## Background
A rental firm hires out fenced arc-welding cells to fabrication shops. Customers change jobs often, and their operators drive machines into things. The firm needs a floor-standing, six-axis welding arm on its own stand, complete with welding head, wire feeder and spool holder. The control cabinet and welding source are supplied separately.

## Goals
- Carry 10 kg, centred up to 250 mm ahead of the tool face and 100 mm beside its axis.
- Reach at least 1,500 mm from the base's turning axis to the wrist centre.
- Swing at least 300° about the base, and turn each of the three main axes at 180°/s or more.
- Repeat a position within ±0.1 mm.
- After running into its end of travel at full speed, work again within half a shift, with no main link or drive replaced.
- Keep current, gas, wire and signals connected through every movement.
- Cost no more than €12,000 to build, with head, feeder and stand.

## Constraints
- 400 units a year.
- At most 350 kg with its stand, movable by crane. The stand may cover 800 × 800 mm of concrete floor.
- Supply: 220 V AC, 4.5 kW.
- Tool face to ISO 9409-1-50-4-M6. Wire spools to ISO 544 S300, with 15 kg of wire.
- The firm's welding head is gas-cooled, rated 250 A and weighs 6.5 kg. It mounts on a 32 mm pilot, a 6 mm dowel and four M6 screws at 116 × 32 mm.
- Indoor use among spatter and grinding dust. The cell's door opens the stop circuit.
- The maker builds robots and has its own machining and sheet-metal shop. Long pieces don't fit its milling machine and must go on its router. Tooling that needs thousands of pieces to repay itself is ruled out.

---

## What the load asks of each axis

**1. Work from the tool back to the floor.** The flange is 110 mm from the wrist centre. The payload's lever is √(0.36² + 0.10²) = 0.374 m, so it brings 37 N m. The wrist's own weight makes that 38 N m.

At full stretch I estimate these masses and distances from the shoulder:

| Item | kg | m |
|---|---|---|
| Lower arm | 22 | 0.35 |
| Elbow with two drives | 26 | 0.79 |
| Feeder | 8 | 0.46 |
| Forearm | 13 | 1.21 |
| Wrist | 3 | 1.55 |
| Payload | 10 | 1.88 |

They sum to 71 kg m, or about 700 N m at the shoulder. The same sum about the elbow gives about 210 N m.

**2. Set the link lengths.** The shoulder stands 170 mm ahead of the waist axis, and the lower arm is 700 mm long. The forearm runs 255 mm above the elbow and 780 mm forward. Reach is 170 + 700 + √(255² + 780²) = 1,690 mm.

## Where the motors sit

**3. A plain serial arm.** A parallel linkage could move the elbow motor down to the shoulder. It would add a link, more bearings and a sweep behind the turret. The whole elbow unit costs 26 × 9.81 × 0.79 = 200 N m, and the shoulder's 784 N m reducer can afford that.

**4. Main drives.** Shoulder and elbow have their motors on the axis, with 105:1 cycloidal reducers.

- Speed: 3,500 rpm / 105 × 6 = 200°/s.
- Elbow: 3.2 N m × 105 × 0.85 = 285 N m, against 210.
- Shoulder: 9.55 × 105 × 0.85 = 852 N m, so the reducer's 784 N m is the limit, against 700.

The waist carries no weight in its turning direction. It still takes the shoulder's 2 kW motor, because one motor type for both serves the cost aim.

**5. Wrist motors in the forearm.** A motor behind the last reducer would lengthen the wrist and hang 1.2 kg more on it, and the pitch drive has only 44 − 38 = 6 N m to spare. So two 200 W motors lie across the forearm and drive by toothed belts. The last axis passes through the pitch reducer on a shaft and turns the corner through mitre gears. Its drive runs through the pitch joint, so the controller must couple the two.

**6. One side arm at the wrist.** A fork would support both ends of the pitch axis, but needs a second arm and a second seat in line. The pitch reducer's crossed rollers can carry the wrist from one side. Both belts then run under one cover, and the other side stays free for the torch cable.

## Getting cables through turning joints

**7. A hollow waist.** An outside loop would have to follow 340° of swing among spatter and fixtures. Instead, the waist motor stands beside the axis and drives through 29:81 gears into a hollow 36.75:1 reducer, 102.6:1 in all. Twelve cables rise through a fixed steel sleeve of 52 mm bore. They lie free for 0.95 m, so 170° of turn twists them by 179° a metre. I allow 180.

**8. A hollow roll axis.** The feeder sits behind the elbow, so the 18 mm torch cable runs forward through the roll reducer in an acetal sleeve of 31 mm bore. Beyond the forearm, 1.3 m of it hangs in a bow to the head. Two conduits bring the supply lines up the outside of the lower arm in clamps.

## Surviving a rental customer

**9. Stops that bend.** At full speed and reach I estimate 770 J at the waist, 610 J at the shoulder and 150 J at the elbow. Rigid stops would pass that into castings and reducers. These are ductile S355 steel and are changed from outside:

- Waist: a 30 × 20 mm bar on two M8 screws. It gives 40 mm, so the mean force is 770 / 0.040 = 19 kN.
- Shoulder: a 42 mm post with a 25 mm neck and a polyurethane cap.
- Elbow: two 30 mm posts with 20 mm necks and caps.

**10. A head that gives way.** Its torch mount tips at 50 N on the nozzle and opens the stop circuit.

**11. Connections that can't be swapped.** Power and signal sockets differ in size. The battery for the encoders comes out on its own lid while both stay plugged in.

## Iron below, aluminium above

**12. Materials by position.** The base is grey iron and the turret ductile iron, since their weight doesn't load the shoulder. Lower arm, elbow housing and forearm are A356 aluminium. In iron with the same walls, the lower arm and elbow castings would each gain about 20 kg. That adds 20 × 9.81 × (0.35 + 0.79) = 224 N m, and the shoulder would be overloaded.

**13. A welded stand.** Laser-cut plates and a length of 400 mm square section need no pattern, which serves the cost aim. The floor plate is 680 mm square and takes twelve M20 anchors.

## How the pieces are made

- **Large castings:** sand cast, since 400 a year won't repay metal dies. They need draft, cores that can be supported, and about 3 mm of stock on most machined faces. Lower arm and forearm are machined on the router.
- **Plates, sheet covers and brackets:** laser cut, and bent where needed.
- **Shafts, sleeves, forearm hub and tool flange:** turned. The waist gears are hobbed and case-hardened.
- **Wrist body:** milled from a block.
- **Gaskets:** cut on steel-rule dies.
- **Bought:** motors with brakes and encoders, reducers, belts, mitre gears, bearings, seals, connectors, feeder and head.

## Assembly and service

1. Fit the centre gear to the waist reducer, and the reducer into the turret from below.
2. Bolt the base to the reducer from inside, glue in the cable sleeve and close the base.
3. Set this on the stand. Fit the connector plate, waist motor, shoulder reducer and shoulder motor.
4. Bolt on the lower arm, then the elbow, built on the bench with its drives and stops.
5. Add the forearm, pitch reducer, wrist, belts and cover.
6. Fit the hood and run a bead of silicone round its foot, then add conduits, spool holder, feeder and head. The waist's stop bar goes in last.

Belts are tightened by sliding their motors. Old grease leaves through plugs at the three main joints. The waist's grease nipple lies under the hood, so the silicone is cut and a new bead run whenever the waist is greased.

## Check against the brief

| Target | Verdict |
|---|---|
| 10 kg payload | Met by calculation, standing: pitch 38 of 44 N m, roll about 40 of 48, last axis 10 of 16, elbow 210 of 285, shoulder 700 of 784. Moving, the mean torque of the hardest cycle must still be worked out |
| Reach 1,500 mm | Met: 1,690 mm |
| Swing 300° | Met: 340° |
| 180°/s | Met by waist and elbow: 200°/s. Not shown for the shoulder: at full stretch, 180°/s takes 700 × 3.14 / 0.85 = 2.6 kW from its 2 kW motor, whose short-time torque at 3,150 rpm must be checked before release |
| ±0.1 mm | To be tested. Play of 0.2 mm in the waist gears alone is 0.2 / 81 / 36.75 × 1,690 = 0.11 mm at the wrist, or ±0.06 |
| Back at work after a crash | Not met yet. The shoulder's stop leaves the waist bearing a margin of only 4%; the rest is to be tested. Roll, pitch and last axis have no hard stops in the model, so what an overrun does to their cables has to be worked out |
| Lines connected throughout | Open for current, gas and signals: the harness twists by 179° a metre of the 180 that I allow, and the torch cable bends to a radius of 85 mm. Both need comparing with the cable makers' limits; cable life to be tested. The wire's conduit is fitted with the spool, and its run is to be tested too |
| 350 kg, crane | Mass not settled: I estimate 297 kg, but a tally by links gives 324 kg, only 7% under the limit. The pieces' masses must be summed from the model, and the first unit must be weighed. Crane met: of the three M12 lifting eyes, two alone carry 2 × 240 = 480 kg on slings at up to 45° (DIN 580) |
| 800 × 800 mm | Met: 680 × 680 mm |
| 220 V, 4.5 kW | To be tested. The full 4.5 kW is 20.5 A, and the cabinet's 20 A breaker carries 1.13 × 20 = 22.6 A for an hour. The draw in the hardest cycle must still be measured |
| Tool face, spool, head | Met: four M6 on a 50 mm circle; a 50 mm spindle with its driving pin at 44.5 mm; a 32 mm pilot, 6 mm dowel and four M6 at 116 × 32 mm. The head takes 28 of the pitch drive's 44 N m |
| Spatter and dust | To be tested. Vents in the hood's roof, or the gap of 1 to 4 mm under its foot, would let both in, so the hood has no vents and a bead of silicone closes the gap. The waist motor's heat must be tested with the hood so closed; the rest is still to be tested too |
| €12,000 | Not costed. Sand castings, the welded stand and shared motors serve it, but prices and shop times have to be added up before release |

Trade-offs that I accept, except the second, which has to be cured:

- With the shoulder further back than −45°, the feeder could meet the hood. The controller then keeps the elbow from passing −35°.
- The shoulder's hard stop tilts the waist bearing by an estimated 4,700 N m, against 4,900 allowed for a moment. A margin of 4% is too thin for an estimate, so the stop must yield at a lower force over a longer stroke, which may cost some shoulder travel. The neck's size, a stroke beyond the present 32 mm and the shoulder's limits have to be worked out, and posts bent in a trial to show that they don't break.
- Head and cables limit pitch to ±120° and the last axis to ±220°.
- Nothing on the arm guards its pinch points, so it depends on the fenced cell. For teaching inside the fence, the cabinet holds the arm to 250 mm/s and moves it only while an enabling switch is held.

The model that follows doesn't have the softer shoulder stop yet. No cell may be hired out until that stop is made and has passed its trial, and the cabinet has the limits and the enabling switch named above.

design.py (build123d, millimetres) builds the pieces and their assembly, and ends with product, the parts list, where each made piece names the folder of its shop programs. Its other words: bodies: what moves as one, the first standing still; joins: how the copies of a body hold; joints: a tree, each at 0 in the pose drawn; couples: gears, screws, belts and cables; cables: drawn only; order: each copy with the way it comes from, and how far; show: about six seconds of the product at work; stands: false if it is held, hung or bolted down; mounted: what a wall, door or bench holds; yearly: how many are made in a year; spec: the ratings, loads, sizes and flows of such a product; drives: what moves each axis; tools: tool points with their payload. Part 1 of 5:

FILE: design.py
"""Six-axis welding arm, 10 kg class, with wire feeder, spool holder and process head, on its plinth."""

import functools
import math
from types import SimpleNamespace as Sizes
from typing import NamedTuple

from build123d import *



# ---------------------------------------------------------------- faces, patterns and kinds of feature
def top(z, x=0, y=0):
    return Plane((x, y, z), (1, 0, 0), (0, 0, 1))


def under(z, x=0, y=0):
    return Plane((x, y, z), (1, 0, 0), (0, 0, -1))


def near(y, x=0, z=0):
    return Plane((x, y, z), (1, 0, 0), (0, -1, 0))


def far(y, x=0, z=0):
    return Plane((x, y, z), (1, 0, 0), (0, 1, 0))


def front(x, z=0):
    return Plane((x, 0, z), (0, 1, 0), (1, 0, 0))


def back(x, z=0):
    return Plane((x, 0, z), (0, -1, 0), (-1, 0, 0))


def polar(radius, degrees):
    return radius * math.cos(math.radians(degrees)), radius * math.sin(math.radians(degrees))


def ring(diameter, count, start=0):
    return [polar(diameter / 2, start + 360 * k / count) for k in range(count)]


def grid(xs, ys):
    return [(x, y) for x in xs for y in ys]


def disc(diameter, x=0, y=0):
    return [(x, y, diameter / 2)]


def oblong(x0, x1, y0, y1, radius):
    return [(x0 + radius, y0 + radius, radius), (x1 - radius, y0 + radius, radius), (x1 - radius, y1 - radius, radius), (x0 + radius, y1 - radius, radius)]


def flipped(circles):
    """The same outline as seen from the other side."""
    return [(x, -y, r) for x, y, r in reversed(circles)]


def tangents(circles, grow=0):
    """An outline is a band laid anticlockwise round circles (x, y, r); r < 0 is a hollow corner. Gives each straight run: start, end, outward angle."""
    runs = []
    for (ax, ay, ar), (bx, by, br) in zip(circles, circles[1:] + circles[:1]):
        out = math.atan2(by - ay, bx - ax) - math.acos((ar - br) / math.hypot(bx - ax, by - ay))
        nx, ny = math.cos(out), math.sin(out)
        runs.append(((ax + (ar + grow) * nx, ay + (ar + grow) * ny), (bx + (br + grow) * nx, by + (br + grow) * ny), out))
    return runs


def swung(point, degrees, centre=(0, 0)):
    """A point (x, z) after a turn about y."""
    c, s = polar(1, degrees)
    return round(centre[0] + point[0] * c + point[1] * s, 1), round(centre[1] - point[0] * s + point[1] * c, 1)


class Facing(NamedTuple):
    """A machined face: all stock over the plane goes, inside the outline."""
    plane: Plane
    outline: list
    stock: float


class Bore(NamedTuple):
    """A round seat that goes in from the plane, with a lead-in."""
    plane: Plane
    d: float
    depth: float
    lead: float = 0


class Holes(NamedTuple):
    """Holes that go in from the plane. kind: clear, blind, tapped (blind), tapped through, reamed, or reamed blind. sunk: (diameter, height) of a counterbore or spot face over the plane."""
    plane: Plane
    points: list
    d: float
    depth: float
    kind: str = "clear"
    sunk: tuple = None
    pitch: float = None


class Groove(NamedTuple):
    """The groove in a face for an O-ring of that inside diameter."""
    plane: Plane
    d: float


class Round(NamedTuple):
    """A turned piece along z from start: the steps (diameter, up to z) of its outside and of its bore. cone: (length, small diameter) at its upper end."""
    start: float
    outside: list
    inside: list = []
    cone: tuple = None


def notch(plane, angle, inner, outer, depth=3):
    """A radial slot in a face. Each axis has one on either side of its joint, and stands at zero when a stepped gauge key enters both."""
    return Facing(plane.offset(-depth), [(*polar(radius, angle), NOTCH_W / 2) for radius in (inner, outer)], depth)


# ---------------------------------------------------------------- skeleton and pose
PLINTH_H = 200
SHOULDER_X, SHOULDER_Z = 170, 500
ARM_L = 700
FORE_Z, FORE_L = 255, 780
FLANGE_X = 110
POSE = Sizes(waist=-15, shoulder=28, elbow=13.5, roll=0, pitch=48.5, twist=-20)
RANGE = Sizes(waist=(-170, 170), shoulder=(-85, 120), elbow=(-150, 83), roll=(-180, 180), pitch=(-120, 120), twist=(-220, 220))  # with this head, feeder and cables on
# The feeder passes the turret at every elbow angle while the shoulder is ahead of -45 degrees. Further back it would meet the hood:
# there the controller interlocks the two axes and keeps the elbow from passing -35
# The wrist bears a steady 44 N m: 10 kg within 300 of the flange, or this head, which takes 28 N m.
OVERRUN = 3  # degrees from a software limit to the buffer, on shoulder and elbow
REAR_OVERRUN = 1  # the shoulder's rear stop comes sooner, so that its stroke ends with the arm still clear of the hood

# ---------------------------------------------------------------- shop standards
PITCH = {3: 0.5, 4: 0.7, 5: 0.8, 6: 1, 8: 1.25, 10: 1.5, 12: 1.75, 16: 2, 20: 2.5}
CLEAR = {3: 3.4, 4: 4.5, 5: 5.5, 6: 6.6, 8: 9, 10: 11, 12: 13.5, 16: 18}
HEAD = {3: (5.5, 2.5), 4: (7, 3), 5: (8.5, 4), 6: (10, 5), 8: (13, 6), 10: (16, 8), 12: (18, 10), 16: (24, 14), 20: (30, 17)}  # ISO 4762: diameter, key
WASHER = {8: (8.4, 16, 1.6), 10: (10.5, 20, 2), 16: (17, 30, 3)}  # ISO 7089: bore, outside, thickness
DRILL_POINT = 140
REAMED = 0.2  # left in a hole for the reamer
STOCK = 3  # on machined faces of castings
DRAFT = 1.5
CAST_EDGE = 1.5  # radius of the rims of castings that a hand meets
BREAK = 0.5  # chamfer on turned edges, and on the plates of the plinth
DEBURR = 0.3  # other cut edges that a hand meets are broken so much in their programs, or tumbled; it isn't drawn
PLAY = 0.04  # of a spigot in its pilot bore
GLUED = 0.05  # of a seat that is set in retaining compound
DOWEL_PLAY = 0.025  # of an h8 pin in an H7 hole
NOTCH_W = 5  # of the zero notches
FACE_SEAL = Sizes(cord=2, wide=2.6, deep=1.5)  # O-rings between two faces, squeezed by a quarter
GASKET = Sizes(thick=1, fitted=0.85)  # flat rubber under a cover

# ---------------------------------------------------------------- bought drives, seals and stops, all
# AC servo motors: flange face on z = 0, shaft toward +z, plugs toward +x
SERVO_130 = Sizes(square=130, body=122, flange=12, pilot=110, pilot_h=5, pcd=145, screw=8, shaft=22, shaft_l=45, collar=28, collar_l=10, key=6, key_l=28, end=6, stator=115, brake=42, encoder=28, plug=26)
SERVO_80 = Sizes(square=80, body=78, flange=9, pilot=70, pilot_h=3, pcd=90, screw=6, shaft=19, shaft_l=35, collar=24, collar_l=6, key=6, key_l=22, end=5, stator=105, brake=35, encoder=25, plug=18)
SERVO_60 = Sizes(square=60, body=60, flange=7, pilot=50, pilot_h=3, pcd=70, screw=5, shaft=14, shaft_l=30, collar=17, collar_l=4, key=5, key_l=20, end=5, stator=80, brake=33, encoder=22, plug=14)
SERVO_60_SHORT = Sizes(**{**vars(SERVO_60), "stator": 52, "brake": 28, "encoder": 20})
BRAKE_PLUG = 14
# Reducers: flange seat on z = 0, output toward +z
CYCLO_SHOULDER = Sizes(od=222, flange=20, pcd=204, n=12, screw=8, pilot=184, depth=24, body=190, body_z=42, out=150, out_z=48, out_pcd=116, out_n=12, out_screw=10, pin=8, bore=26, ratio=105)
CYCLO_WAIST = Sizes(od=250, flange=20, pcd=233, n=16, screw=8, pilot=210, depth=24, body=214, body_z=42, out=175, out_z=48, out_pcd=146, out_n=12, out_screw=10, bore=80, ratio=36.75,
                    way=64, head=100, head_z=-34, in_pcd=84, in_screw=6, grease_pcd=102, grease_way=12)
# Its bearing takes a tilt of 2450 N m, and 4900 for a moment. The arm brings 850 standing, 2200 on the shoulder's shortest ramp of 0.25 s, 3000 in an emergency stop and 4700 on the shoulder's hard stop.
CYCLO_ELBOW = Sizes(od=160, flange=16, pcd=144, n=12, screw=6, pilot=126, depth=22, body=128, body_z=36, out=100, out_z=42, out_pcd=76, out_n=10, out_screw=8, pin=8, bore=22, ratio=105)
WAVE_ROLL = Sizes(od=147, flange=11, pcd=132, n=12, screw=5, pilot=115, depth=32.5, out=97, out_z=25, proud=1, out_pcd=72, out_n=12, out_screw=5, way=36, shaft=44, head=54, head_z=-39.5, in_pcd=45, in_screw=4, ratio=50)
WAVE_PITCH = Sizes(od=95, flange=8, pcd=84, n=12, screw=3, pilot=74, depth=25.5, out=62, out_z=19, proud=1, out_pcd=46, out_n=8, out_screw=4, way=21, shaft=26, head=34, head_z=-31.5, in_pcd=27.5, in_screw=3, ratio=100)
WAVE_TWIST = Sizes(od=84, flange=7, pcd=74, n=12, screw=3, pilot=64, depth=28.5, out=54, out_z=20, proud=3, out_pcd=40, out_n=12, out_screw=3, pin=3, way=19, shaft=24, head=32, head_z=-35.5, in_pcd=25.5, in_screw=3, ratio=50)
OUT_PILOT, FLANGE_PILOT = 0.8, 2.5  # depths by which the outputs of roll and pitch, and that of the twist, are centred
PIN_DEPTH = 9  # of the dowel that clocks a link, in the reducer's output
CORD, CORD_GROOVE, CORD_Z = 3, 2.3, -8  # O-ring on a cycloidal reducer's pilot
BELT = Sizes(pitch=5, width=9, back=1.1, land=0.57, tooth=1.49, tooth_h=2.06, face=11)  # HTD 5M; tooth: its radius
BELT_GROOVE = Sizes(depth=2.16, bottom=1.56, flank=6, tip=0.48)  # ISO 13050 H5M: radii, and degrees
PULLEY_HUB, PULLEY_FLANGE, PULLEY_Z = 8, 1, 9.5  # motor pulleys: hub length, flange, hub's end above the motor's face
PULLEY_MID = PULLEY_Z + PULLEY_HUB + PULLEY_FLANGE + BELT.face / 2
MITRE = Sizes(module=1.5, teeth=20, face=6, bore=12, hub=24, nose=10, back=28, key=4)  # nose and back: from the apex
BEARING = Sizes(bore=12, outside=24, width=6, inner=15.8, balls=18, ball=3.2, seat=24.02)  # 6901, which slides in its H7 seat
WAVE_WASHER, CAP_SHIM, GEAR_SHIM = Sizes(bore=19, thick=0.3, fitted=1, free=1.7), 0.5, 2
# At full speed and reach, with 10 kg and its rotor, the waist brings 770 J to its stop, the shoulder 610 J and the elbow 150 J.
# Each stop is of S355, bends before a casting or a reducer is overloaded, and is changed from outside. The round posts bend in their necks, and wear polyurethane caps.
STOP_PIN = Sizes(wide=30, thick=20, long=135, seat=55, screws=(104, 122))  # the waist's: it gives by 40 mm under 16 to 23 kN
SHOULDER_STOP = Sizes(d=42, shank=58, neck=25, neck_l=37, head=22, sunk=4, boss=62, cap=86, r=170, angle=11)  # it gives by 32 mm under 20 to 30 kN, which is too stiff for the waist's bearing: a softer stop has still to be worked out
ELBOW_STOP = Sizes(d=30, shank=52, neck=20, neck_l=22, head=30, sunk=17, boss=46, cap=50)  # it gives by 10 mm under 12 to 21 kN
STOP_PLAY, STOP_FILLET, STOP_FLOOR, STOP_CAP_END = 0.1, 4, 8, 6
STOP_THREAD = Holes(under(0), [(0, 0)], 6, 14, "tapped")
SEAL = Sizes(shaft=60, outside=80, width=8)
# Fittings for a hole in a wall: thread, its length, hexagon, and diameter and height of the nose
CABLE_GLAND, WIRE_GLAND = Sizes(thread=32, long=10, flats=36, nose=34, high=26), Sizes(thread=16, long=13, flats=20, nose=18, high=22)
WELD_SOCKET, GAS_UNION = Sizes(thread=25, long=20, flats=30, nose=28, high=16), Sizes(thread=12, long=16, flats=17, nose=12, high=26)
FINE_PITCH, NUT_H = 1.5, 5
PLUG, DRAIN = Sizes(thread=10, pitch=1, long=8, head=14, key=5, ring=1), Sizes(thread=14, pitch=1.5, long=12, head=19, key=6, ring=1.5)  # DIN 908, on rings to DIN 7603


def flange_ring(unit):
    return ring(unit.pcd, unit.n)


def output_ring(unit, turn=0):
    return ring(unit.out_pcd, unit.out_n, turn)


def output_pin(unit, turn=0):
    """Between two screws of the output."""
    return [polar(unit.out_pcd / 2, turn + 180 + 180 / unit.out_n)]


def input_ring(unit):
    return ring(unit.in_pcd, 6)


def motor_ring(motor):
    return ring(motor.pcd, 4, 45)


def pitch_radius(teeth):
    return teeth * BELT.pitch / math.tau


def stop_blank(stop):
    """A stop's post before its neck is cut; its foot is on z = 0."""
    return Round(0, [(stop.d - STOP_PLAY, stop.shank + stop.neck_l + stop.head)])


# ---------------------------------------------------------------- plinth (z = 0 on the floor)
FLOOR_PLATE, FLOOR_T, FLOOR_HOLE = 680, 15, 360
ANCHOR_D, ANCHOR_AT = 22, (-300, -100, 100, 300)  # twelve M20 anchors, drilled from above, past the table
ANCHORS = [(x, y) for x, y in grid(ANCHOR_AT, ANCHOR_AT) if ANCHOR_AT[-1] in (abs(x), abs(y))]
COLUMN, COLUMN_WALL, COLUMN_R = 400, 8, 20
TABLE, TABLE_T, TABLE_HOLE, PLATE_R = 500, 22, 280, 20
TABLE_FACE = Facing(top(TABLE_T), oblong(-TABLE / 2, TABLE / 2, -TABLE / 2, TABLE / 2, PLATE_R), STOCK)  # milled flat within 0.2 after welding, and left bare under the foot
TABLE_RIM = 300  # round the hole, where the clamps bite, the plate keeps its stock
COLUMN_H = PLINTH_H - FLOOR_T - TABLE_T
FOOT_BOLTS = grid((-160, 160), (-160, 160))
FOOT_DOWELS, DOWEL_D, DOWEL_L = [(182, -70), (-70, 182)], 12, 30  # turned any other way, the foot rides on one of them
TABLE_BOLT_HOLES = Holes(top(TABLE_T), FOOT_BOLTS, 16, TABLE_T, "tapped through")
TABLE_DOWEL_HOLES = Holes(top(TABLE_T), FOOT_DOWELS, DOWEL_D, TABLE_T, "reamed")

# ---------------------------------------------------------------- base (z = 0 under its foot)
FOOT, FOOT_T, FOOT_R = 400, 22, 30
BARREL_D, BASE_H, BASE_WALL, BASE_DECK = 354, 150, 8, 16
BOX_BACK, BOX_W, HUMP_X, HUMP_H = -290, 250, -194, 195  # the connector box at the rear, and its raised end
RIB_ANGLES, RIB_T, RIB_R, RIB_H = [45 + 90 * k + side for k in range(4) for side in (-13, 13)], 12, 222, 135
BASE_BOSS_D, BASE_BOSS_Z = CYCLO_WAIST.out + 18, 128
DECK_RING, DECK_RIBS, DECK_RIB_T, DECK_RIB_Z = (180, 200), 8, 10, 98  # a ring round the boss, and ribs from it to the barrel, carry the arm's tilt
STOP_R, STOP_ANGLE, STOP_LUG_H, STOP_LUG_ROOT = 154, RANGE.waist[1] + 1, 24, 5  # the turret's pin lies flat on a flank of the lug at that angle either way
STOP_LUG = [(x, side * y, 4) for side, radii in ((1, (132, 170)), (-1, (170, 132))) for x, y in (swung((r, STOP_PIN.thick / 2 + 4), -STOP_ANGLE) for r in radii)]
ZERO_RIB, ZERO_RIB_H = (oblong(160, 194, -11, 11, 4), oblong(164, 185, -8, 8, 3)), BASE_H - 1  # at its foot and at its top
ZERO_ANGLE = 75
BASE_NOTCH = notch(top(ZERO_RIB_H), ZERO_ANGLE, 177, 186)
WINDOW_Z = 99
BASE_WINDOW = oblong(-96, 96, -68, 68, 10)
BASE_SOLE = Facing(under(0), oblong(BOX_BACK - 30, FOOT / 2 + 20, -FOOT / 2 - 20, FOOT / 2 + 20, 25), STOCK)
BASE_RELIEFS = [Facing(under(3), oblong(-90, 90, side * 170 - 42, side * 170 + 42, 11), 3) for side in (-1, 1)]
# A cover, sunk in the sole, closes barrel and box from below; it lies on a gasket on a cast ledge
BASE_COVER, BASE_COVER_T = [(0, 0, 176), (-136, 131, -12), (-255, 94, 25), (-255, -94, 25), (-136, -131, -12)], 2
BASE_LEDGE, BASE_LEDGE_Z = 15, (8, 28)
BASE_COVER_SCREWS = [polar(168.5, angle) for angle in range(-120, 121, 30)] + grid((-250, -195, -140), (-111.5, 111.5)) + grid((-272.5,), (-45, 45))
BASE_COVER_SEAT = Facing(under(BASE_LEDGE_Z[0]), [(x, y, r + 1) for x, y, r in BASE_COVER], BASE_LEDGE_Z[0])
BASE_COVER_HOLES = Holes(BASE_COVER_SEAT.plane, BASE_COVER_SCREWS, 4, 9, "tapped")
BASE_BOLT_HOLES = Holes(top(FOOT_T - 2), FOOT_BOLTS, CLEAR[16], FOOT_T - 2, sunk=(34, 2))
BASE_DOWEL_HOLES = Holes(top(FOOT_T), FOOT_DOWELS, DOWEL_D, FOOT_T, "reamed")
BASE_SPIGOT = Facing(top(BASE_H + 4), disc(BASE_BOSS_D + 8), STOCK)
BASE_PILOT = Bore(BASE_SPIGOT.plane, CYCLO_WAIST.out, 4, 0.5)
BASE_GROOVE = Groove(top(BASE_H), 120)
# The waist's old grease is pushed down through the reducer into a sump, and out between two carrier screws to a plug in the barrel's far side
DRAIN_R, DRAIN_Y, DRAIN_Z = 50, 169, 138
BASE_SUMP = Facing(top(BASE_H - 3), disc(114), 3)
BASE_SUMP_HOLE = Holes(BASE_SUMP.plane, [(0, DRAIN_R)], 10, BASE_SUMP.plane.origin.Z - DRAIN_Z)
BASE_DRAIN_HOLE = Holes(far(DRAIN_Y, 0, DRAIN_Z), [(0, 0)], DRAIN.thread, DRAIN.long + 1, "tapped", (DRAIN.head + 2, 6), DRAIN.pitch)
BASE_DRAIN_WAY = Holes(BASE_DRAIN_HOLE.plane, [(0, 0)], DRAIN.thread - DRAIN.pitch, DRAIN_Y - DRAIN_R + 5, "blind")
BASE_UNDERSIDE = Facing(under(BASE_BOSS_Z), disc(DECK_RING[0] - 4), STOCK)
BASE_SLEEVE_BORE = Bore(BASE_UNDERSIDE.plane, 62, BASE_H - BASE_BOSS_Z, 0.5)
CARRIER_TURN = 180 / CYCLO_WAIST.out_n
BASE_CARRIER_HOLES = Holes(BASE_UNDERSIDE.plane, output_ring(CYCLO_WAIST, CARRIER_TURN), CLEAR[10], BASE_H - BASE_BOSS_Z)
PANEL_W, PANEL_H, PANEL_T = 224, 176, 6
PANEL_SCREWS = grid((-103, 0, 103), (-78, 78))
BASE_PANEL_FACE = Facing(back(BOX_BACK + 5, WINDOW_Z), oblong(-PANEL_W / 2 - 3, PANEL_W / 2 + 3, -PANEL_H / 2 - 3, PANEL_H / 2 + 3, 11), 6)
BASE_PANEL_HOLES = Holes(BASE_PANEL_FACE.plane, PANEL_SCREWS, 5, 9, "tapped")
POWER_SOCKET, SIGNAL_SOCKET = Sizes(at=(38, -44), screws=103, cut=86), Sizes(at=(48, 42), screws=83, cut=66)  # bulkhead housings of size 16B and 10B
SOCKETS, SOCKET_W, SOCKET_CUT_W, SOCKET_ROWS = (POWER_SOCKET, SIGNAL_SOCKET), 43, 35, (-16, 16)
WELD_AT, GAS_AT = (-48, -46), (-82, -46)
LID_CENTRE, BOARD_W, BOARD_H, BOARD_T, BOARD_STAND = (-52, 26), 66, 84, 1.6, 10  # the board lies on its side
BOARD_HOLES, BOARD_PLUG_Y, CELL_Y = grid((-28.5, 28.5), (-37.5, 37.5)), 28, -14
HOLDER_PEGS, PEG_D = [(side * 23.25, CELL_Y - side * 6) for side in (-1, 1)], 2.64  # the cell's holder
PANEL_SOCKET_HOLES = Holes(top(PANEL_T), [(s.at[0] + x, s.at[1] + y) for s in SOCKETS for x, y in grid((-s.screws / 2, s.screws / 2), SOCKET_ROWS)], 4, PANEL_T, "tapped through")
PANEL_HOLES = Holes(top(PANEL_T), PANEL_SCREWS, CLEAR[5], PANEL_T)
PANEL_EARTH_HOLE = Holes(top(PANEL_T), [(86, 0)], 5, PANEL_T, "tapped through")
EARTH_WASHER, LUG = 1.2, Sizes(thick=0.8, long=18, barrel=4.9)
LID, LID_WINDOW = (94, 96), (70, 88)  # the board comes out on its lid, so the cell is changed with the sockets plugged in
LID_HOLES = Holes(top(PANEL_T), grid((-41, 41), (-30, 30)), CLEAR[4], PANEL_T)
LID_BOARD_HOLES = Holes(top(PANEL_T), BOARD_HOLES, 3, PANEL_T, "tapped through")
PANEL_LID_HOLES = Holes(top(PANEL_T), [(LID_CENTRE[0] - y, LID_CENTRE[1] + x) for x, y in LID_HOLES.points], 4, PANEL_T, "tapped through")
# The harness, as diameter, x and y of each cable
WAIST_LEADS, SHOULDER_LEADS = [(12, -8, 12), (6, -18.5, 5.5), (5, -0.5, 3)], [(12, 7, 13), (6, 17, 7), (5, 0, 21.5)]  # power, encoder, brake
MOTOR_TRUNKS, MOTOR_TRUNKS_AT = [(11.5, 0, 5.5), (10, -4.5, -4.5), (9, 5.5, -3.5)], (9.5, -8.5)  # in the motor conduit: power of the wrist with four brakes, four encoders, power of the elbow
PROCESS_LINES, PROCESS_LINES_AT = [(12, 0, 4), (7, 4.5, -6), (6, -4.5, -5.5)], (-10, -7)  # in the process conduit: welding current, feeder, gas
HARNESS = WAIST_LEADS + SHOULDER_LEADS + [(d, x + cx, y + cy) for leads, (cx, cy) in ((MOTOR_TRUNKS, MOTOR_TRUNKS_AT), (PROCESS_LINES, PROCESS_LINES_AT)) for d, x, y in leads]
# From its clamp in the base the harness lies free in a loop and up the sleeve: 0.95 m, which the waist twists by 180 degrees a metre at most.
GRIP_D, GRIP_L, LOOP_Z, LOOP_RISE, LOOP_END = 52, 12, 62, 58, 135  # rise: radius of its bend into the sleeve, which it comes to from that angle
GRIP_TURN = 135  # of the grip in the base's clamp
HARNESS_CLAMP = Sizes(x=-165, long=86, wide=30, high=66, screws=66)  # DIN 3015-1, group 6
BASE_CLAMP_HOLES = Holes(under(LOOP_Z + HARNESS_CLAMP.high / 2, HARNESS_CLAMP.x), grid((0,), (-HARNESS_CLAMP.screws / 2, HARNESS_CLAMP.screws / 2)), 6, 17, "tapped", (26, STOCK))
WAIST_SLEEVE = Round(-10, [(66, 0), (BASE_SLEEVE_BORE.d - GLUED, BASE_SLEEVE_BORE.depth), (SEAL.shaft, 147)], [(GRIP_D, 147)], (5, 56))  # collar, seat, the seal's track and its cone to DIN 3760

# ---------------------------------------------------------------- turret (z as in the base)
SKIRT_D, SKIRT_Z, DRUM_Z, LEDGE_Z, TURRET_WALL = 370, 165, 212, 334, 7
DRUM = [(0, 0, 192), (-185, 85, 62), (-150, 0, 105), (-185, -85, 62)]
DRUM_FLARE = (105, 60)  # the underside of the rear overhang: out, up
WAIST_SEAT_Z = BASE_H + CYCLO_WAIST.out_z
TURRET_FLOOR = (202, 210)
GEAR_MODULE, GEAR_TEETH, PINION_TEETH, BACKLASH = 2, 81, 29, 0.1
WAIST_MOTOR_X, WAIST_MOTOR_Z = -GEAR_MODULE * (GEAR_TEETH + PINION_TEETH) / 2, 285
GEAR_ROOF_Z, GEAR_ROOF_T = 264, 12
GRIP_Z = GEAR_ROOF_Z + GEAR_ROOF_T
DECK_OPENING = oblong(-192, 36, -86, 86, 25)
ARM_SEAT_Y, ARM_IN_Y, ARM_OUT_Y, LIP_Y = -100, -82, -172, -78
SHOULDER_SEAT_Y, SHOULDER_MOTOR_Y = ARM_SEAT_Y + CYCLO_SHOULDER.out_z, 25
ARM = [(0, 0, 113), (312, 250, -250), (200, 540, -150), (0, ARM_L, 95), (-687, 470, -602), (-687, 300, -602)]


def horn(angle, side):
    """The tip and the throat of the tower's horn that the stop's cap meets at that angle of the shoulder."""
    circles = [(side * (SHOULDER_STOP.cap / 2 + r), out, r) for out, r in ((SHOULDER_STOP.r + 3, 9), (130, -10))]
    return [(*swung((x, z), angle + SHOULDER_STOP.angle, (SHOULDER_X, SHOULDER_Z)), r) for x, z, r in circles[::side]]


HORNS = [horn(RANGE.shoulder[1] + OVERRUN, 1), horn(RANGE.shoulder[0] - REAR_OVERRUN, -1)]
TOWER = [(100, 300, 20), (162, 255, 25), (222, 294, -14), *HORNS[0], (SHOULDER_X, SHOULDER_Z, 123), *HORNS[1], (22, 440, -20), (63, 389, 21)]
TOWER_LEG = [(92, 322, 10), (196, 322, 10), (208, 364, 6), (SHOULDER_X, SHOULDER_Z, -123), (66, 400, 8)]  # the hollow under the reducer
BUTTRESSES = [(136, 120), (166, 82)]  # ribs on the far side: x, and y of the tip
RISER_PADS = [(72, 424), (204, 402)]
CONDUIT_D, CLAMP = 28, Sizes(long=80, wide=30, high=40, spread=45)  # conduit with a 23 bore; twin clamp, DIN 3015-3
SWEEP = Sizes(thread=32, long=11, bore=24, collar=4, r=40, socket=12, outside=36)  # the conduits' elbows; r: of the bend in them
SWEEP_H, SWEEP_MOUTH = SWEEP.collar + SWEEP.r, SWEEP.r + SWEEP.socket
OUTLETS = [(20, -196, 302), (-216, -160, 292)]  # of the motor conduit and the process conduit
TURRET_CLAMP = (100, OUTLETS[0][1] - SWEEP_H + CLAMP.high / 2, OUTLETS[0][2] - CLAMP.spread / 2)
GLAND, GLAND_LEADS = (62, 190, 298), [(12, -4, 0), (6, 7, 0), (5, -4, -10)]  # for the leads of the shoulder motor
PAD_Y, POST_X, POST_Z = 196, -18, 282
HOOD_SCREWS, HOOD_FOOT_Z = [(-12, -146), (-200, -110), (-200, 110), (-12, 146)], 330
EYES = grid((-120,), (-146, 146))
TOWER_EYE = (248, 48, 622)  # with the shoulder at -30 and the elbow at 60, the arm's weight hangs between the three eyes
EYE_LUG_Y = TOWER_EYE[1] + 17  # the end of that eye's lug
TURRET_SEAT = Facing(under(WAIST_SEAT_Z), disc(CYCLO_WAIST.od + 12), STOCK)
TURRET_PILOT = Bore(TURRET_SEAT.plane, CYCLO_WAIST.pilot, 30, 1)
TURRET_CASE_HOLES = Holes(TURRET_SEAT.plane, flange_ring(CYCLO_WAIST), 8, 17, "tapped")
TURRET_SEAL_BORE = Bore(under(GEAR_ROOF_Z), SEAL.outside, SEAL.width, 1)
TURRET_SLEEVE_RELIEF = Bore(under(GEAR_ROOF_Z + SEAL.width), SEAL.shaft + 2, GEAR_ROOF_T - SEAL.width)
TURRET_GRIP_BORE = Bore(under(GRIP_Z), GRIP_D, GRIP_L, 0.5)
# The stop pin lies in a slot that opens to the turret's front. Under the slot a flared window gives it room to bend, and to come out bent
STOP_X, STOP_Z = STOP_R - STOP_PIN.wide / 2, BASE_H + STOP_LUG_ROOT + 2
STOP_BEND_Z, STOP_TOP_Z = STOP_Z + STOP_PIN.long - STOP_PIN.seat, STOP_Z + STOP_PIN.long
TURRET_STOP_SLOT = Facing(front(STOP_X), [(0, z, STOP_PIN.thick / 2 + STOP_PLAY) for z in (STOP_BEND_Z - 4, STOP_TOP_Z)], 72)
TURRET_STOP_WINDOW = Facing(front(160), [(-58, SKIRT_Z - 5, 10), (58, SKIRT_Z - 5, 10), (10, STOP_BEND_Z - 11, 10), (-10, STOP_BEND_Z - 11, 10)], 34)
TURRET_STOP_HOLES = Holes(front(STOP_X, STOP_Z), grid((0,), STOP_PIN.screws), 8, 12, "tapped")
STOP_PIN_HOLES = Holes(top(STOP_PIN.wide), TURRET_STOP_HOLES.points, CLEAR[8], STOP_PIN.wide)
TURRET_NOTCH, TOWER_NOTCH = notch(under(SKIRT_Z), -ZERO_ANGLE, 176, 187), notch(near(LIP_Y, SHOULDER_X, SHOULDER_Z), 0, 111, 125)
TURRET_MOTOR_FACE = Facing(top(WAIST_MOTOR_Z, WAIST_MOTOR_X), oblong(-70, 70, -70, 70, 11), STOCK)
TURRET_MOTOR_BORE = Bore(TURRET_MOTOR_FACE.plane, SERVO_130.pilot, 8, 1)
TURRET_MOTOR_HOLES = Holes(TURRET_MOTOR_FACE.plane, motor_ring(SERVO_130), 8, 12, "tapped")  # blind, over the grease
TURRET_MOTOR_GROOVE = Groove(TURRET_MOTOR_FACE.plane, 115)
TURRET_HOOD_HOLES = Holes(top(HOOD_FOOT_Z), HOOD_SCREWS, 6, 14, "tapped", (18, 4))
TURRET_EYE_HOLES = Holes(top(HOOD_FOOT_Z), EYES, 12, 23, "tapped", (32, 4))
TOWER_EYE_HOLE = TURRET_EYE_HOLES._replace(plane=top(TOWER_EYE[2]), points=[TOWER_EYE[:2]])
TURRET_NIPPLE_HOLE = Holes(top(GRIP_Z), [(-24, -68)], 10, GEAR_ROOF_T, "tapped through", pitch=1)  # its taper thread needs no seat
TURRET_GREASE_HOLE = Holes(top(GRIP_Z - 1), [(-24, 68)], 10, GEAR_ROOF_T - 1, "tapped through", (16, 2), 1)  # lets the old grease out
TOWER_SEAT = Bore(near(LIP_Y, SHOULDER_X, SHOULDER_Z), CYCLO_SHOULDER.od + 4, SHOULDER_SEAT_Y - LIP_Y)
TOWER_PILOT = Bore(near(SHOULDER_SEAT_Y, SHOULDER_X, SHOULDER_Z), CYCLO_SHOULDER.pilot, 26, 1)
TOWER_CASE_HOLES = Holes(TOWER_PILOT.plane, flange_ring(CYCLO_SHOULDER), 8, 17, "tapped")
TOWER_MOTOR_FACE = Facing(far(SHOULDER_MOTOR_Y, SHOULDER_X, SHOULDER_Z), oblong(-72, 72, -72, 72, 11), STOCK)
TOWER_MOTOR_BORE = Bore(TOWER_MOTOR_FACE.plane, SERVO_130.pilot, 21, 1)
TOWER_MOTOR_HOLES = Holes(TOWER_MOTOR_FACE.plane, motor_ring(SERVO_130), 8, 12, "tapped")  # blind, behind the grease
TOWER_MOTOR_GROOVE = Groove(TOWER_MOTOR_FACE.plane, TURRET_MOTOR_GROOVE.d)
TOWER_GREASE_HOLE = Holes(far(SHOULDER_MOTOR_Y - 13, SHOULDER_X, SHOULDER_Z + 92), [(0, 0)], 10, 8, "tapped through", (16, 2), 1)  # lets the old grease out
TURRET_OUTLET_HOLES = [Holes(near(y), [(x, z)], SWEEP.thread, deep, "tapped through", (52, STOCK), FINE_PITCH) for (x, y, z), deep in zip(OUTLETS, (16, 46))]
TURRET_CLAMP_HOLE = Holes(near(TURRET_CLAMP[1]), [TURRET_CLAMP[::2]], 8, 16, "tapped", (44, STOCK))
POST_SCREWS = grid((-20, 20), (-24, 24))
TURRET_POST_FACE = Facing(far(PAD_Y, POST_X, POST_Z), oblong(-42, 42, -46, 46, 11), STOCK)
TURRET_POST_HOLES = Holes(TURRET_POST_FACE.plane, POST_SCREWS, 8, 14, "tapped")
TURRET_GLAND_HOLE = Holes(far(GLAND[1], *GLAND[::2]), [(0, 0)], CABLE_GLAND.thread, 24, "tapped through", (50, STOCK), FINE_PITCH)

HOOD_Z, HOOD_TOP, HOOD_WALL, HOOD_EDGE = 335, 479, 4.5, 14
HOOD_BODY = ([(-198, -48, 40), (-25, -48, 36), (-25, 48, 36), (-198, 48, 40)], [(-160, -36, 34), (-42, -40, 30), (-42, 40, 30), (-160, 36, 34)])  # at its foot and at its top
HOOD_FLANK = ([(-205, -87, 36), (-34, -96, 30), (-34, 96, 30), (-205, 87, 36)], [(-178, -42, 30), (-40, -46, 28), (-40, 46, 28), (-178, 42, 30)], 388)  # foot, top, its z
HOOD_WING = ([(-52, -152, 16), (26, -152, 14), (26, 152, 14), (-52, 152, 16)], [(-18, -58, 10), (4, -58, 10), (4, 58, 10), (-18, 58, 10)], 394)
HOOD_SOLE = Facing(under(HOOD_Z), oblong(-275, 80, -200, 200, 25), STOCK)
HOOD_HOLES = Holes(top(HOOD_Z + 9), HOOD_SCREWS, CLEAR[6], 9, sunk=(13, 26))
# The hood has no vents, and a bead of silicone, which isn't drawn, closes the gap under its foot against spatter and dust

CENTRE_GEAR = Round(-3, [(116, 9), (GEAR_MODULE * (GEAR_TEETH + 2), 27)], [(CYCLO_WAIST.head, 0), (CYCLO_WAIST.way, 27)])
CENTRE_GEAR_HOLES = Holes(top(22), input_ring(CYCLO_WAIST), CLEAR[6], 22, sunk=(11, 5))
PINION = Round(0, [(36, 13), (GEAR_MODULE * (PINION_TEETH + 2), 36)], [(SERVO_130.shaft, 36)])

# spool holder, on the far side of the turret (x, z)
SPOOL, SPOOL_COVER_D, SPOOL_COVER_W, SPOOL_COVER_T = (-72, 638), 370, 135, 2
SPINDLE = Sizes(flange=110, flange_t=16, d=50, seat=104, nut=14, pin=9, pin_r=44.5)  # for a spool ISO 544 S300: 103 wide, 50.5 bore, a driving hole of 10
SPOOL_MIDDLE = SPOOL_COVER_T + SPINDLE.flange_t + SPINDLE.seat / 2
POST_T, GUIDE_T = 8, 6
POST = [(-46, 248, 10), (10, 248, 10), (10, 702, 10), (-122, 702, 10), (-122, 598, 10), (-76, 568, -20)]
GUSSET, GUSSET_T, GUSSET_X, GUSSET_Z = [(0, 0), (26, 0), (26, 8), (4, 100), (0, 100)], 6, (-54, 54), -42  # ribs on the post's head, beside the spindle
GUIDE_ANGLE, GUIDE_L, GUIDE_W, GUIDE_SIDE, GUIDE_HUB_D, GUIDE_TAB = 158, 312, 84, 24, 84, 96  # side: from the spindle to the arm's middle
GUIDE_EYE, WIRE_EYE = GUIDE_T + SPOOL_MIDDLE, WIRE_GLAND.thread + 0.4
SPOOL_SCREWS, SPOOL_WINDOW, SPOOL_WINDOW_ANGLE = grid((0,), (-30, 0, 30)), (80, 108), 133  # the wire leaves the cover toward the guide arm
POST_HUB_SCREWS = [(SPOOL[0] + x, SPOOL[1] + z) for x, z in SPOOL_SCREWS]
GUIDE_SCREWS = [polar(y, 90 + GUIDE_ANGLE) for _, y in SPOOL_SCREWS]
GUIDE_EYE_HOLE = Holes(front(GUIDE_L + 2 * GUIDE_T, GUIDE_EYE), [(GUIDE_SIDE, 0)], WIRE_EYE, GUIDE_T)

# ---------------------------------------------------------------- lower arm (origin on the shoulder axis, z toward the elbow)
ARM_WALL, ARM_WEB = 9, (-97, -105)
ARM_ROOT_Y = -113  # round the shoulder's boss, where it alone carries the arm's sideways moment, the web is thicker
ARM_HUBS = [(0, CYCLO_SHOULDER, 156, -128), (ARM_L, CYCLO_ELBOW, 108, -124)]  # z, reducer, diameter and y of the bolt boss
ARM_CLAMPS, ARM_CLAMP_Y = [(-14, 242), (-18, 548)], -146
ARM_BOX_Y, ARM_BOX_WALL, ARM_RAMPS = -142, 7, (88, 150, 576, 634)  # between the hubs the channel's floor rises and closes a box, which carries the torsion
ARM_WINDOWS, ARM_WINDOW_D = [(-14, 260), (-16, 380), (-14, 500)], 50  # for that box's core, on the inner side
ARM_PILOTS = [Bore(far(ARM_WEB[0], 0, z), unit.out, ARM_WEB[0] - ARM_SEAT_Y, 0.5) for z, unit, _, _ in ARM_HUBS]
ARM_GROOVES = [Groove(far(ARM_SEAT_Y, 0, z), 40) for z, _, _, _ in ARM_HUBS]
ARM_HUB_SINKS = [(WASHER[unit.out_screw][1] + 2, unit.out_screw + WASHER[unit.out_screw][2]) for _, unit, _, _ in ARM_HUBS]  # for head and hardened washer
ARM_HUB_HOLES = [Holes(near(y + sunk[1], 0, z), output_ring(unit), CLEAR[unit.out_screw], ARM_SEAT_Y - y - sunk[1], sunk=sunk) for (z, unit, _, y), sunk in zip(ARM_HUBS, ARM_HUB_SINKS)]
ARM_PIN_HOLES = [Holes(far(ARM_SEAT_Y, 0, z), [(x, -y) for x, y in output_pin(unit)], unit.pin, PIN_DEPTH + 1, "reamed blind") for z, unit, _, _ in ARM_HUBS]
ARM_NOTCHES = [notch(far(ARM_IN_Y, x, z), 0, r - ARM_WALL - 2, r + 2) for x, z, r in (ARM[0], ARM[3])]
ARM_POST = swung((0, SHOULDER_STOP.r), SHOULDER_STOP.angle)
ARM_STOP_SEAT = Bore(far(ARM_IN_Y, *ARM_POST), SHOULDER_STOP.d, SHOULDER_STOP.sunk + SHOULDER_STOP.shank, 1)
ARM_STOP_Y = ARM_IN_Y - ARM_STOP_SEAT.depth - STOP_FLOOR
ARM_STOP_HOLE = Holes(near(ARM_STOP_Y), [ARM_POST], CLEAR[6], STOP_FLOOR, sunk=(18, 2))
ARM_GREASE_HOLES = [Holes(near(y + 2, 0, z), [(0, 0)], 10, ARM_SEAT_Y - y - 2, "tapped through", (18, 2), 1) for z, _, _, y in ARM_HUBS]
ARM_CLAMP_HOLES = Holes(near(ARM_CLAMP_Y), ARM_CLAMPS, 8, 16, "tapped", (40, STOCK))


# ---------------------------------------------------------------- elbow (origin on the elbow axis, x along the forearm)
def beside_arm(run, share):
    """Where a buffer stands when it touches that straight run of the lower arm's outline."""
    (ax, az), (bx, bz), _ = tangents(ARM, ELBOW_STOP.cap / 2)[run]
    return ax + (bx - ax) * share, az + (bz - az) * share


ELBOW_SEAT_Y, ELBOW_MOTOR_Y, ELBOW_FAR_Y = ARM_SEAT_Y + CYCLO_ELBOW.out_z, 14, 47
ELBOW_STOPS = [swung((x, z - ARM_L), -limit) for (x, z), limit in ((beside_arm(3, 0.52), RANGE.elbow[0] - OVERRUN), (beside_arm(2, 0), RANGE.elbow[1] + OVERRUN))]
GEARBOX_X, ROLL_TEETH, ROLL_BELT = (82, 150), (40, 36), 70  # teeth of the driven and the motor pulley, and of the belt
ROLL_MOTOR_UP = 79.94
GEARBOX = [(0, 0, 85), (0, ROLL_MOTOR_UP, 52)]
BELT_ROOM = [(0, 0, 48), (0, ROLL_MOTOR_UP, 37)]
ELBOW = [(0, 0, 98), (112, 70, 44), (174, 144, 12), (156, 167, -10), (127, 222, 18), (103, 222, 16), (70, 190, -16), (45, 151, 22), (-22, 137, -30), (-160, 85, 22)]
EAR_POCKET = [(-146, 78, 8), (-112, 42, 8), (-98, 78, 8)]
HARNESS_ROOM = [(120, 68, 26), (164, 138, 6), (128, 150, 8), (42, 142, 16), (22, 112, 6)]
JUNCTION = [(48, 114, 14), (118, 64, 15), (128, 128, 17)]  # the window where the harness branches
JUNCTION_SCREWS = [(22, 120), (122, 38), (148, 144)]
JUNCTION_COVER, JUNCTION_T = [(*p, 8) for p in JUNCTION_SCREWS] + [(*ELBOW_STOPS[0], 13)], 2
JUNCTION_INLET, JUNCTION_OUTLET, JUNCTION_FLOOR = (116, 116), (70, 112), -58
OUTLET_LEADS = [(d, x, z) for d, (x, z) in zip((5, 5.5, 4, 5, 5, 5, 5, 4, 5, 9), [*ring(21, 9, 5), (0, 0)])]  # diameter and place of each lead in the grommet
BRANCH, BRANCH_SIZE, BRANCH_SCREWS = (93, 112), (72, 24, 30), [(-18, 0), (18, 0)]  # the block of plugs on that room's floor
FEEDER_PAD_Z, FEEDER_PAD_END, FEEDER_PAD_SCREWS = 102, -30, grid((-156, -76), (-45, 25))
ELBOW_LIP_FACE = Facing(near(LIP_Y), oblong(-210, 220, -130, 320, 25), STOCK)
ELBOW_SEAT = Bore(near(LIP_Y), CYCLO_ELBOW.od + 4, ELBOW_SEAT_Y - LIP_Y)
ELBOW_PILOT = Bore(near(ELBOW_SEAT_Y), CYCLO_ELBOW.pilot, 24, 1)
ELBOW_CASE_HOLES = Holes(ELBOW_PILOT.plane, flange_ring(CYCLO_ELBOW), 6, 16, "tapped")
ELBOW_STOP_SEATS = [Bore(near(LIP_Y, *at), ELBOW_STOP.d, ELBOW_STOP.sunk + ELBOW_STOP.shank, 1) for at in ELBOW_STOPS]
ELBOW_STOP_Y = LIP_Y + ELBOW_STOP_SEATS[0].depth + STOP_FLOOR
ELBOW_STOP_HOLES = Holes(far(ELBOW_STOP_Y), [(x, -z) for x, z in ELBOW_STOPS], CLEAR[6], STOP_FLOOR, sunk=(12, ELBOW_FAR_Y - ELBOW_STOP_Y))  # their screws lie under the junction's cover
ELBOW_NOTCH, GEARBOX_NOTCH = notch(near(LIP_Y), 0, 80, 122), notch(front(GEARBOX_X[1], FORE_Z), 0, 77, 87)
ELBOW_BRANCH_HOLES = Holes(near(LIP_Y + 6, *BRANCH), BRANCH_SCREWS, CLEAR[4], JUNCTION_FLOOR - LIP_Y - 6, sunk=(8, 6))
ELBOW_MOTOR_SEAT = Facing(far(ELBOW_MOTOR_Y), disc(124), STOCK)
ELBOW_MOTOR_BORE = Bore(ELBOW_MOTOR_SEAT.plane, SERVO_80.pilot, 20, 1)
ELBOW_MOTOR_HOLES = Holes(ELBOW_MOTOR_SEAT.plane, motor_ring(SERVO_80), 6, 13, "tapped")
ELBOW_MOTOR_GROOVE = Groove(ELBOW_MOTOR_SEAT.plane, 74)
ELBOW_GREASE_HOLE = Holes(ELBOW_MOTOR_SEAT.plane, [(-50, 0)], 10, 24, "tapped through", pitch=1)  # lets the old grease out
ELBOW_JUNCTION_FACE = Facing(far(ELBOW_FAR_Y - 2), flipped([(x, z, r + 3) for x, z, r in JUNCTION_COVER]), 2)
ELBOW_JUNCTION_HOLES = Holes(ELBOW_JUNCTION_FACE.plane, [(x, -z) for x, z in JUNCTION_SCREWS], 4, 10, "tapped")
GEARBOX_FRONT = Facing(front(GEARBOX_X[1], FORE_Z), [(x, y, r + 3) for x, y, r in GEARBOX], 6)
GEARBOX_PILOT = Bore(GEARBOX_FRONT.plane, WAVE_ROLL.pilot, 27, 1)
GEARBOX_CASE_HOLES = Holes(GEARBOX_FRONT.plane, flange_ring(WAVE_ROLL), 5, 14, "tapped")
# The motor's plate closes the top of the belt room. The belt is fitted, tensioned and seen through the rest, which has a cover of its own.
ROLL_PLATE, ROLL_PLATE_T = [(-48, 46, 6), (48, 46, 6), (12, 88, 40), (-12, 88, 40)], 8
ROLL_PLATE_SCREWS = grid((-47, 47), (52,)) + grid((-41.5, 41.5), (96,))
BELT_COVER, BELT_COVER_SCREWS = Sizes(d=132, top=36, way=40, thick=2), grid((-55, 55), (-8,))
GEARBOX_BACK = Facing(back(GEARBOX_X[0], FORE_Z), [(0, 0, BELT_COVER.d / 2 + 3), (0, ROLL_MOTOR_UP, 56)], 6)
GEARBOX_PLATE_HOLES = Holes(GEARBOX_BACK.plane, ROLL_PLATE_SCREWS, 5, 14, "tapped")
GEARBOX_COVER_HOLES = GEARBOX_PLATE_HOLES._replace(points=BELT_COVER_SCREWS)
ARCH_X, ARCH_Z = sum(GEARBOX_X) / 2, 392  # the seat of the clamp that holds the conduits over the gearbox
GEARBOX_CLAMP_PAD = Facing(top(ARCH_Z, ARCH_X), disc(60), STOCK)
GEARBOX_CLAMP_HOLE = Holes(GEARBOX_CLAMP_PAD.plane, [(0, 0)], 8, 15, "tapped through")
ELBOW_FEEDER_PAD = Facing(top(FEEDER_PAD_Z), oblong(-200, FEEDER_PAD_END, -95, 65, 11), 7)
ELBOW_FEEDER_HOLES = Holes(ELBOW_FEEDER_PAD.plane, FEEDER_PAD_SCREWS, 6, 12, "tapped")
SLIDE = 8  # travel of a motor plate in its slots
ROLL_PLATE_BORE = Bore(top(ROLL_PLATE_T, 0, ROLL_MOTOR_UP), SERVO_60.pilot, ROLL_PLATE_T, 0.5)
ROLL_PLATE_HOLES = Holes(top(ROLL_PLATE_T, 0, ROLL_MOTOR_UP), motor_ring(SERVO_60), 5, ROLL_PLATE_T, "tapped through")
ROLL_PULLEY = Round(-2, [(66, 5.5), (round(2 * (pitch_radius(ROLL_TEETH[0]) - BELT.land), 2), 19)], [(WAVE_ROLL.head, 0), (WAVE_ROLL.way, 19)])
ROLL_PULLEY_HOLES = Holes(top(19), input_ring(WAVE_ROLL), CLEAR[4], 19)

BRACKET_X, BRACKET_Y, BRACKET_T, BRACKET_LIP, BRACKET_TAB = (-462, -36), (-68, 92), 4, 28, (-505, 18, 40)  # tab: x, y, width
FEEDER_X, FEEDER_Z, WIRE_Y, WIRE_Z = (-418, -228), FEEDER_PAD_Z + BRACKET_T, -5, 218
FEEDER_INLET, FEEDER_MOTOR_D, FEEDER_NOSE = (-164, 70, 292), 74, 21  # nose: of the wire's inlet
FEEDER_SCREWS, FEEDER_DRIVE_SCREWS = grid((-395, -250), (-8, 52)), grid((-386, -256), (162,))
FEEDER_LINKS, FEEDER_LINK_Y = [(12, 14), (6, 32)], 54  # welding current and gas, from the terminal box to the outlet: diameter, and how far along it
WIRE_CONDUIT_D, TORCH_D = 8, 18  # the torch cable is coaxial: liner, gas way and 35 mm2 of copper

# ---------------------------------------------------------------- forearm (origin on its axis, over the elbow axis)
ROLL_FACE_X = GEARBOX_X[1] + WAVE_ROLL.out_z
ROOT_X, ROOT_D, ROOT_PCD, ROOT_SPIGOT = (189, 204), 188, 164, 60
FORE_HUB = Round(-OUT_PILOT, [(ROOT_D, ROOT_X[0] - ROLL_FACE_X), (ROOT_SPIGOT - PLAY, ROOT_X[0] - ROLL_FACE_X + 3)], [(WAVE_ROLL.out, 0), (48, 2), (35, ROOT_X[0] - ROLL_FACE_X + 3)])

FORE_HUB_HOLES = Holes(top(8), output_ring(WAVE_ROLL), CLEAR[5], 8, sunk=(10, 6))
ROOT_SCREWS = [polar(ROOT_PCD / 2, side * angle) for side in (1, -1) for angle in (30, 90, 162)]  # y and z; a driver reaches the near two between the motors' ledges
FORE_HUB_THREADS = Holes(top(FORE_HUB.outside[0][1]), ROOT_SCREWS, 8, FORE_HUB.outside[0][1] + OUT_PILOT, "tapped through")
FORE_HUB_PIN_HOLE = FORE_HUB_THREADS._replace(points=[polar(ROOT_PCD / 2, 60)], d=CYCLO_ELBOW.pin, kind="reamed")  # its dowel clocks the forearm to the zero notch
FORE_HUB_NOTCH = notch(FORE_HUB_THREADS.plane, 0, ROOT_D / 2 - 1, ROOT_D / 2 + 2, FORE_HUB_THREADS.depth + 0.5)
ROLL_SLEEVE = Round(-4, [(40, 0), (FORE_HUB.inside[-1][0] + 0.08, 15), (34.4, 132)], [(31, 132)])  # a liner of acetal, pressed into the hub; its collar is shut in by the grip
# Through that sleeve, as diameter, y and z: power and encoder leads of the twist motor and of the pitch motor, and the head's lead, under the torch cable
ROLL_LEADS, TORCH_Z = [(d, *polar(12, 210 + 30 * k)) for k, d in enumerate((5, 5, 5, 5, 4))], 4.5
TORCH_R, TORCH_ANGLE = 130, 50  # it turns freely in the root's grip, and leaves the forearm's far side in an S of that radius
TORCH_EXIT = Vector(ROOT_X[0], TORCH_R) + Vector(polar(TORCH_R, TORCH_ANGLE - 90))  # the middle of that S
ROOT_GRIP_X, ROOT_GRIP_D = ROOT_X[0] + 7, 42
SIDE = [(FORE_L, 0, 59), (330, 372, -300), (204, 82, 13), (204, -82, 13), (330, -372, -300)]  # the side arm and its cover
SIDE_Y, SIDE_WALL, SIDE_EDGE = (-96, -50), 7, 9
BELLY = [(196, 64, 58), (250, 63, 53), (305, 61, 49), (360, 59, 48), (415, 57, 46), (470, 54, 30), (525, 50, 0), (580, 45, -29), (635, 39, -47), (690, 32, -56)]  # x, half height, far side's y
BELLY_Y, BELLY_WALL = -82, 6
COVER_Y, COVER_WALL, COVER_EDGE = -126, 5, 12
COVER_SCREWS = [(x, side * z) for x, z in ((212, 77), (330, 62), (450, 58), (580, 54.5), (710, 51), (813, 36)) for side in (-1, 1)] + [(202, 0)]
FORE_BOSSES = [(14, 22)] * 2 + [(10, 44)] * 10  # round those screws, across and long: the root flange feeds the first pair; the others are slim, and run on to the floor, where they are fed
PITCH_FACE_Y = -34
PITCH_SEAT_Y = PITCH_FACE_Y - WAVE_PITCH.out_z
WRIST_TEETH = 28  # on all four wrist pulleys
WRIST_MOTORS = Sizes(pitch=(385, -68), twist=(300, -82.5))  # x, and y of the motor's face
MOTOR_PLATE, MOTOR_PLATE_T, MOTOR_PLATE_SCREWS = oblong(-34, 34, -50, 50, 8), 5, grid((-21, 21), (-42, 42))
MOTOR_PLATE_BORE = Bore(top(MOTOR_PLATE_T), SERVO_60.pilot, MOTOR_PLATE_T, 0.5)
MOTOR_PLATE_HOLES = Holes(top(MOTOR_PLATE_T), motor_ring(SERVO_60), 5, MOTOR_PLATE_T, "tapped through")
FORE_RIM = Facing(near(SIDE_Y[0]), oblong(160, 870, -125, 125, 25), STOCK)
FORE_COVER_HOLES = Holes(FORE_RIM.plane, COVER_SCREWS, 4, 10, "tapped")
FORE_MOTOR_SEATS = [Facing(near(y, x), oblong(-38, 38, -52, 52, 6), STOCK) for x, y in vars(WRIST_MOTORS).values()]
FORE_MOTOR_HOLES = [Holes(seat.plane, MOTOR_PLATE_SCREWS, 5, 11, "tapped") for seat in FORE_MOTOR_SEATS]
FORE_WRIST_SEAT = Facing(far(PITCH_SEAT_Y, FORE_L), disc(WAVE_PITCH.od + 3), STOCK)
FORE_WRIST_BORE = Bore(FORE_WRIST_SEAT.plane, WAVE_PITCH.pilot, 15, 0.5)
FORE_WRIST_HOLES = Holes(FORE_WRIST_SEAT.plane, flange_ring(WAVE_PITCH), 3, 9, "tapped")
FORE_TORCH_SLOT = Facing(far(20, 288), [(-20, 0, 15), (20, 0, 15)], 38)
TORCH_GROMMET = Sizes(y=42, thick=12, squeeze=0.3, play=1.2)  # closes that slot against spatter and fingers
FORE_NOTCH = notch(far(SIDE_Y[1], FORE_L), -90, 50, 61, 5)
FORE_ROOT_FACE = Facing(back(ROOT_X[0]), oblong(-115, 120, -120, 120, 25), 5)
FORE_ROOT_BORES = [Bore(FORE_ROOT_FACE.plane, ROOT_SPIGOT, 4, 0.5), Bore(FORE_ROOT_FACE.plane, ROOT_GRIP_D, 21)]
FORE_ROOT_HOLES = Holes(FORE_ROOT_FACE.plane, [(-y, z) for y, z in ROOT_SCREWS], CLEAR[8], ROOT_X[1] - ROOT_X[0])
FORE_PIN_HOLE = Holes(FORE_ROOT_FACE.plane, [(-y, z) for y, z in FORE_HUB_PIN_HOLE.points], FORE_HUB_PIN_HOLE.d, PIN_DEPTH + 1, "reamed blind")
FORE_HEAD_SEATS = [Facing((near(y + 9) if y < -50 else far(y - 9)), [(ROOT_X[1] + 8, z - 7, 8), (ROOT_X[1] + 8, z + 7, 8)], 35 if y < -50 else 70) for y, z in ROOT_SCREWS]  # flats for the heads of the root screws
COVER_SOLE = Facing(far(SIDE_Y[0]), oblong(160, 870, -125, 125, 25), STOCK)
COVER_HOLES = Holes(near(SIDE_Y[0] - 17), COVER_SCREWS, CLEAR[4], 17, sunk=(8, 14))

# ---------------------------------------------------------------- wrist (origin at its centre, x toward the flange), inside
# The mitre gears are packed with stiff grease, behind sealed bearings; the cap and the twist reducer are set in sealant.
# A wave washer pushes the cross shaft against the shim in the cap. That shim sets one gear, and the shim on the bevel shaft the other.
WRIST_R, WRIST_FAR_Y, NOSE_X, WRIST_ROOM = 44, 38, 49, 60
TWIST_SEAT_X = FLANGE_X - 15 - WAVE_TWIST.out_z
WRIST_NEAR_Y, WRIST_FLOOR_Y = PITCH_FACE_Y - OUT_PILOT, -22
WRIST_PILOT = Bore(near(WRIST_NEAR_Y), WAVE_PITCH.out, OUT_PILOT)
WRIST_SHAFT_RELIEF = Bore(near(PITCH_FACE_Y), 28, 2)
WRIST_POCKET = Bore(far(WRIST_FAR_Y), WRIST_ROOM, WRIST_FAR_Y - WRIST_FLOOR_Y, 0.5)
WRIST_BEARING_SEAT = Bore(far(WRIST_FLOOR_Y), BEARING.seat, BEARING.width + WAVE_WASHER.fitted, 0.3)
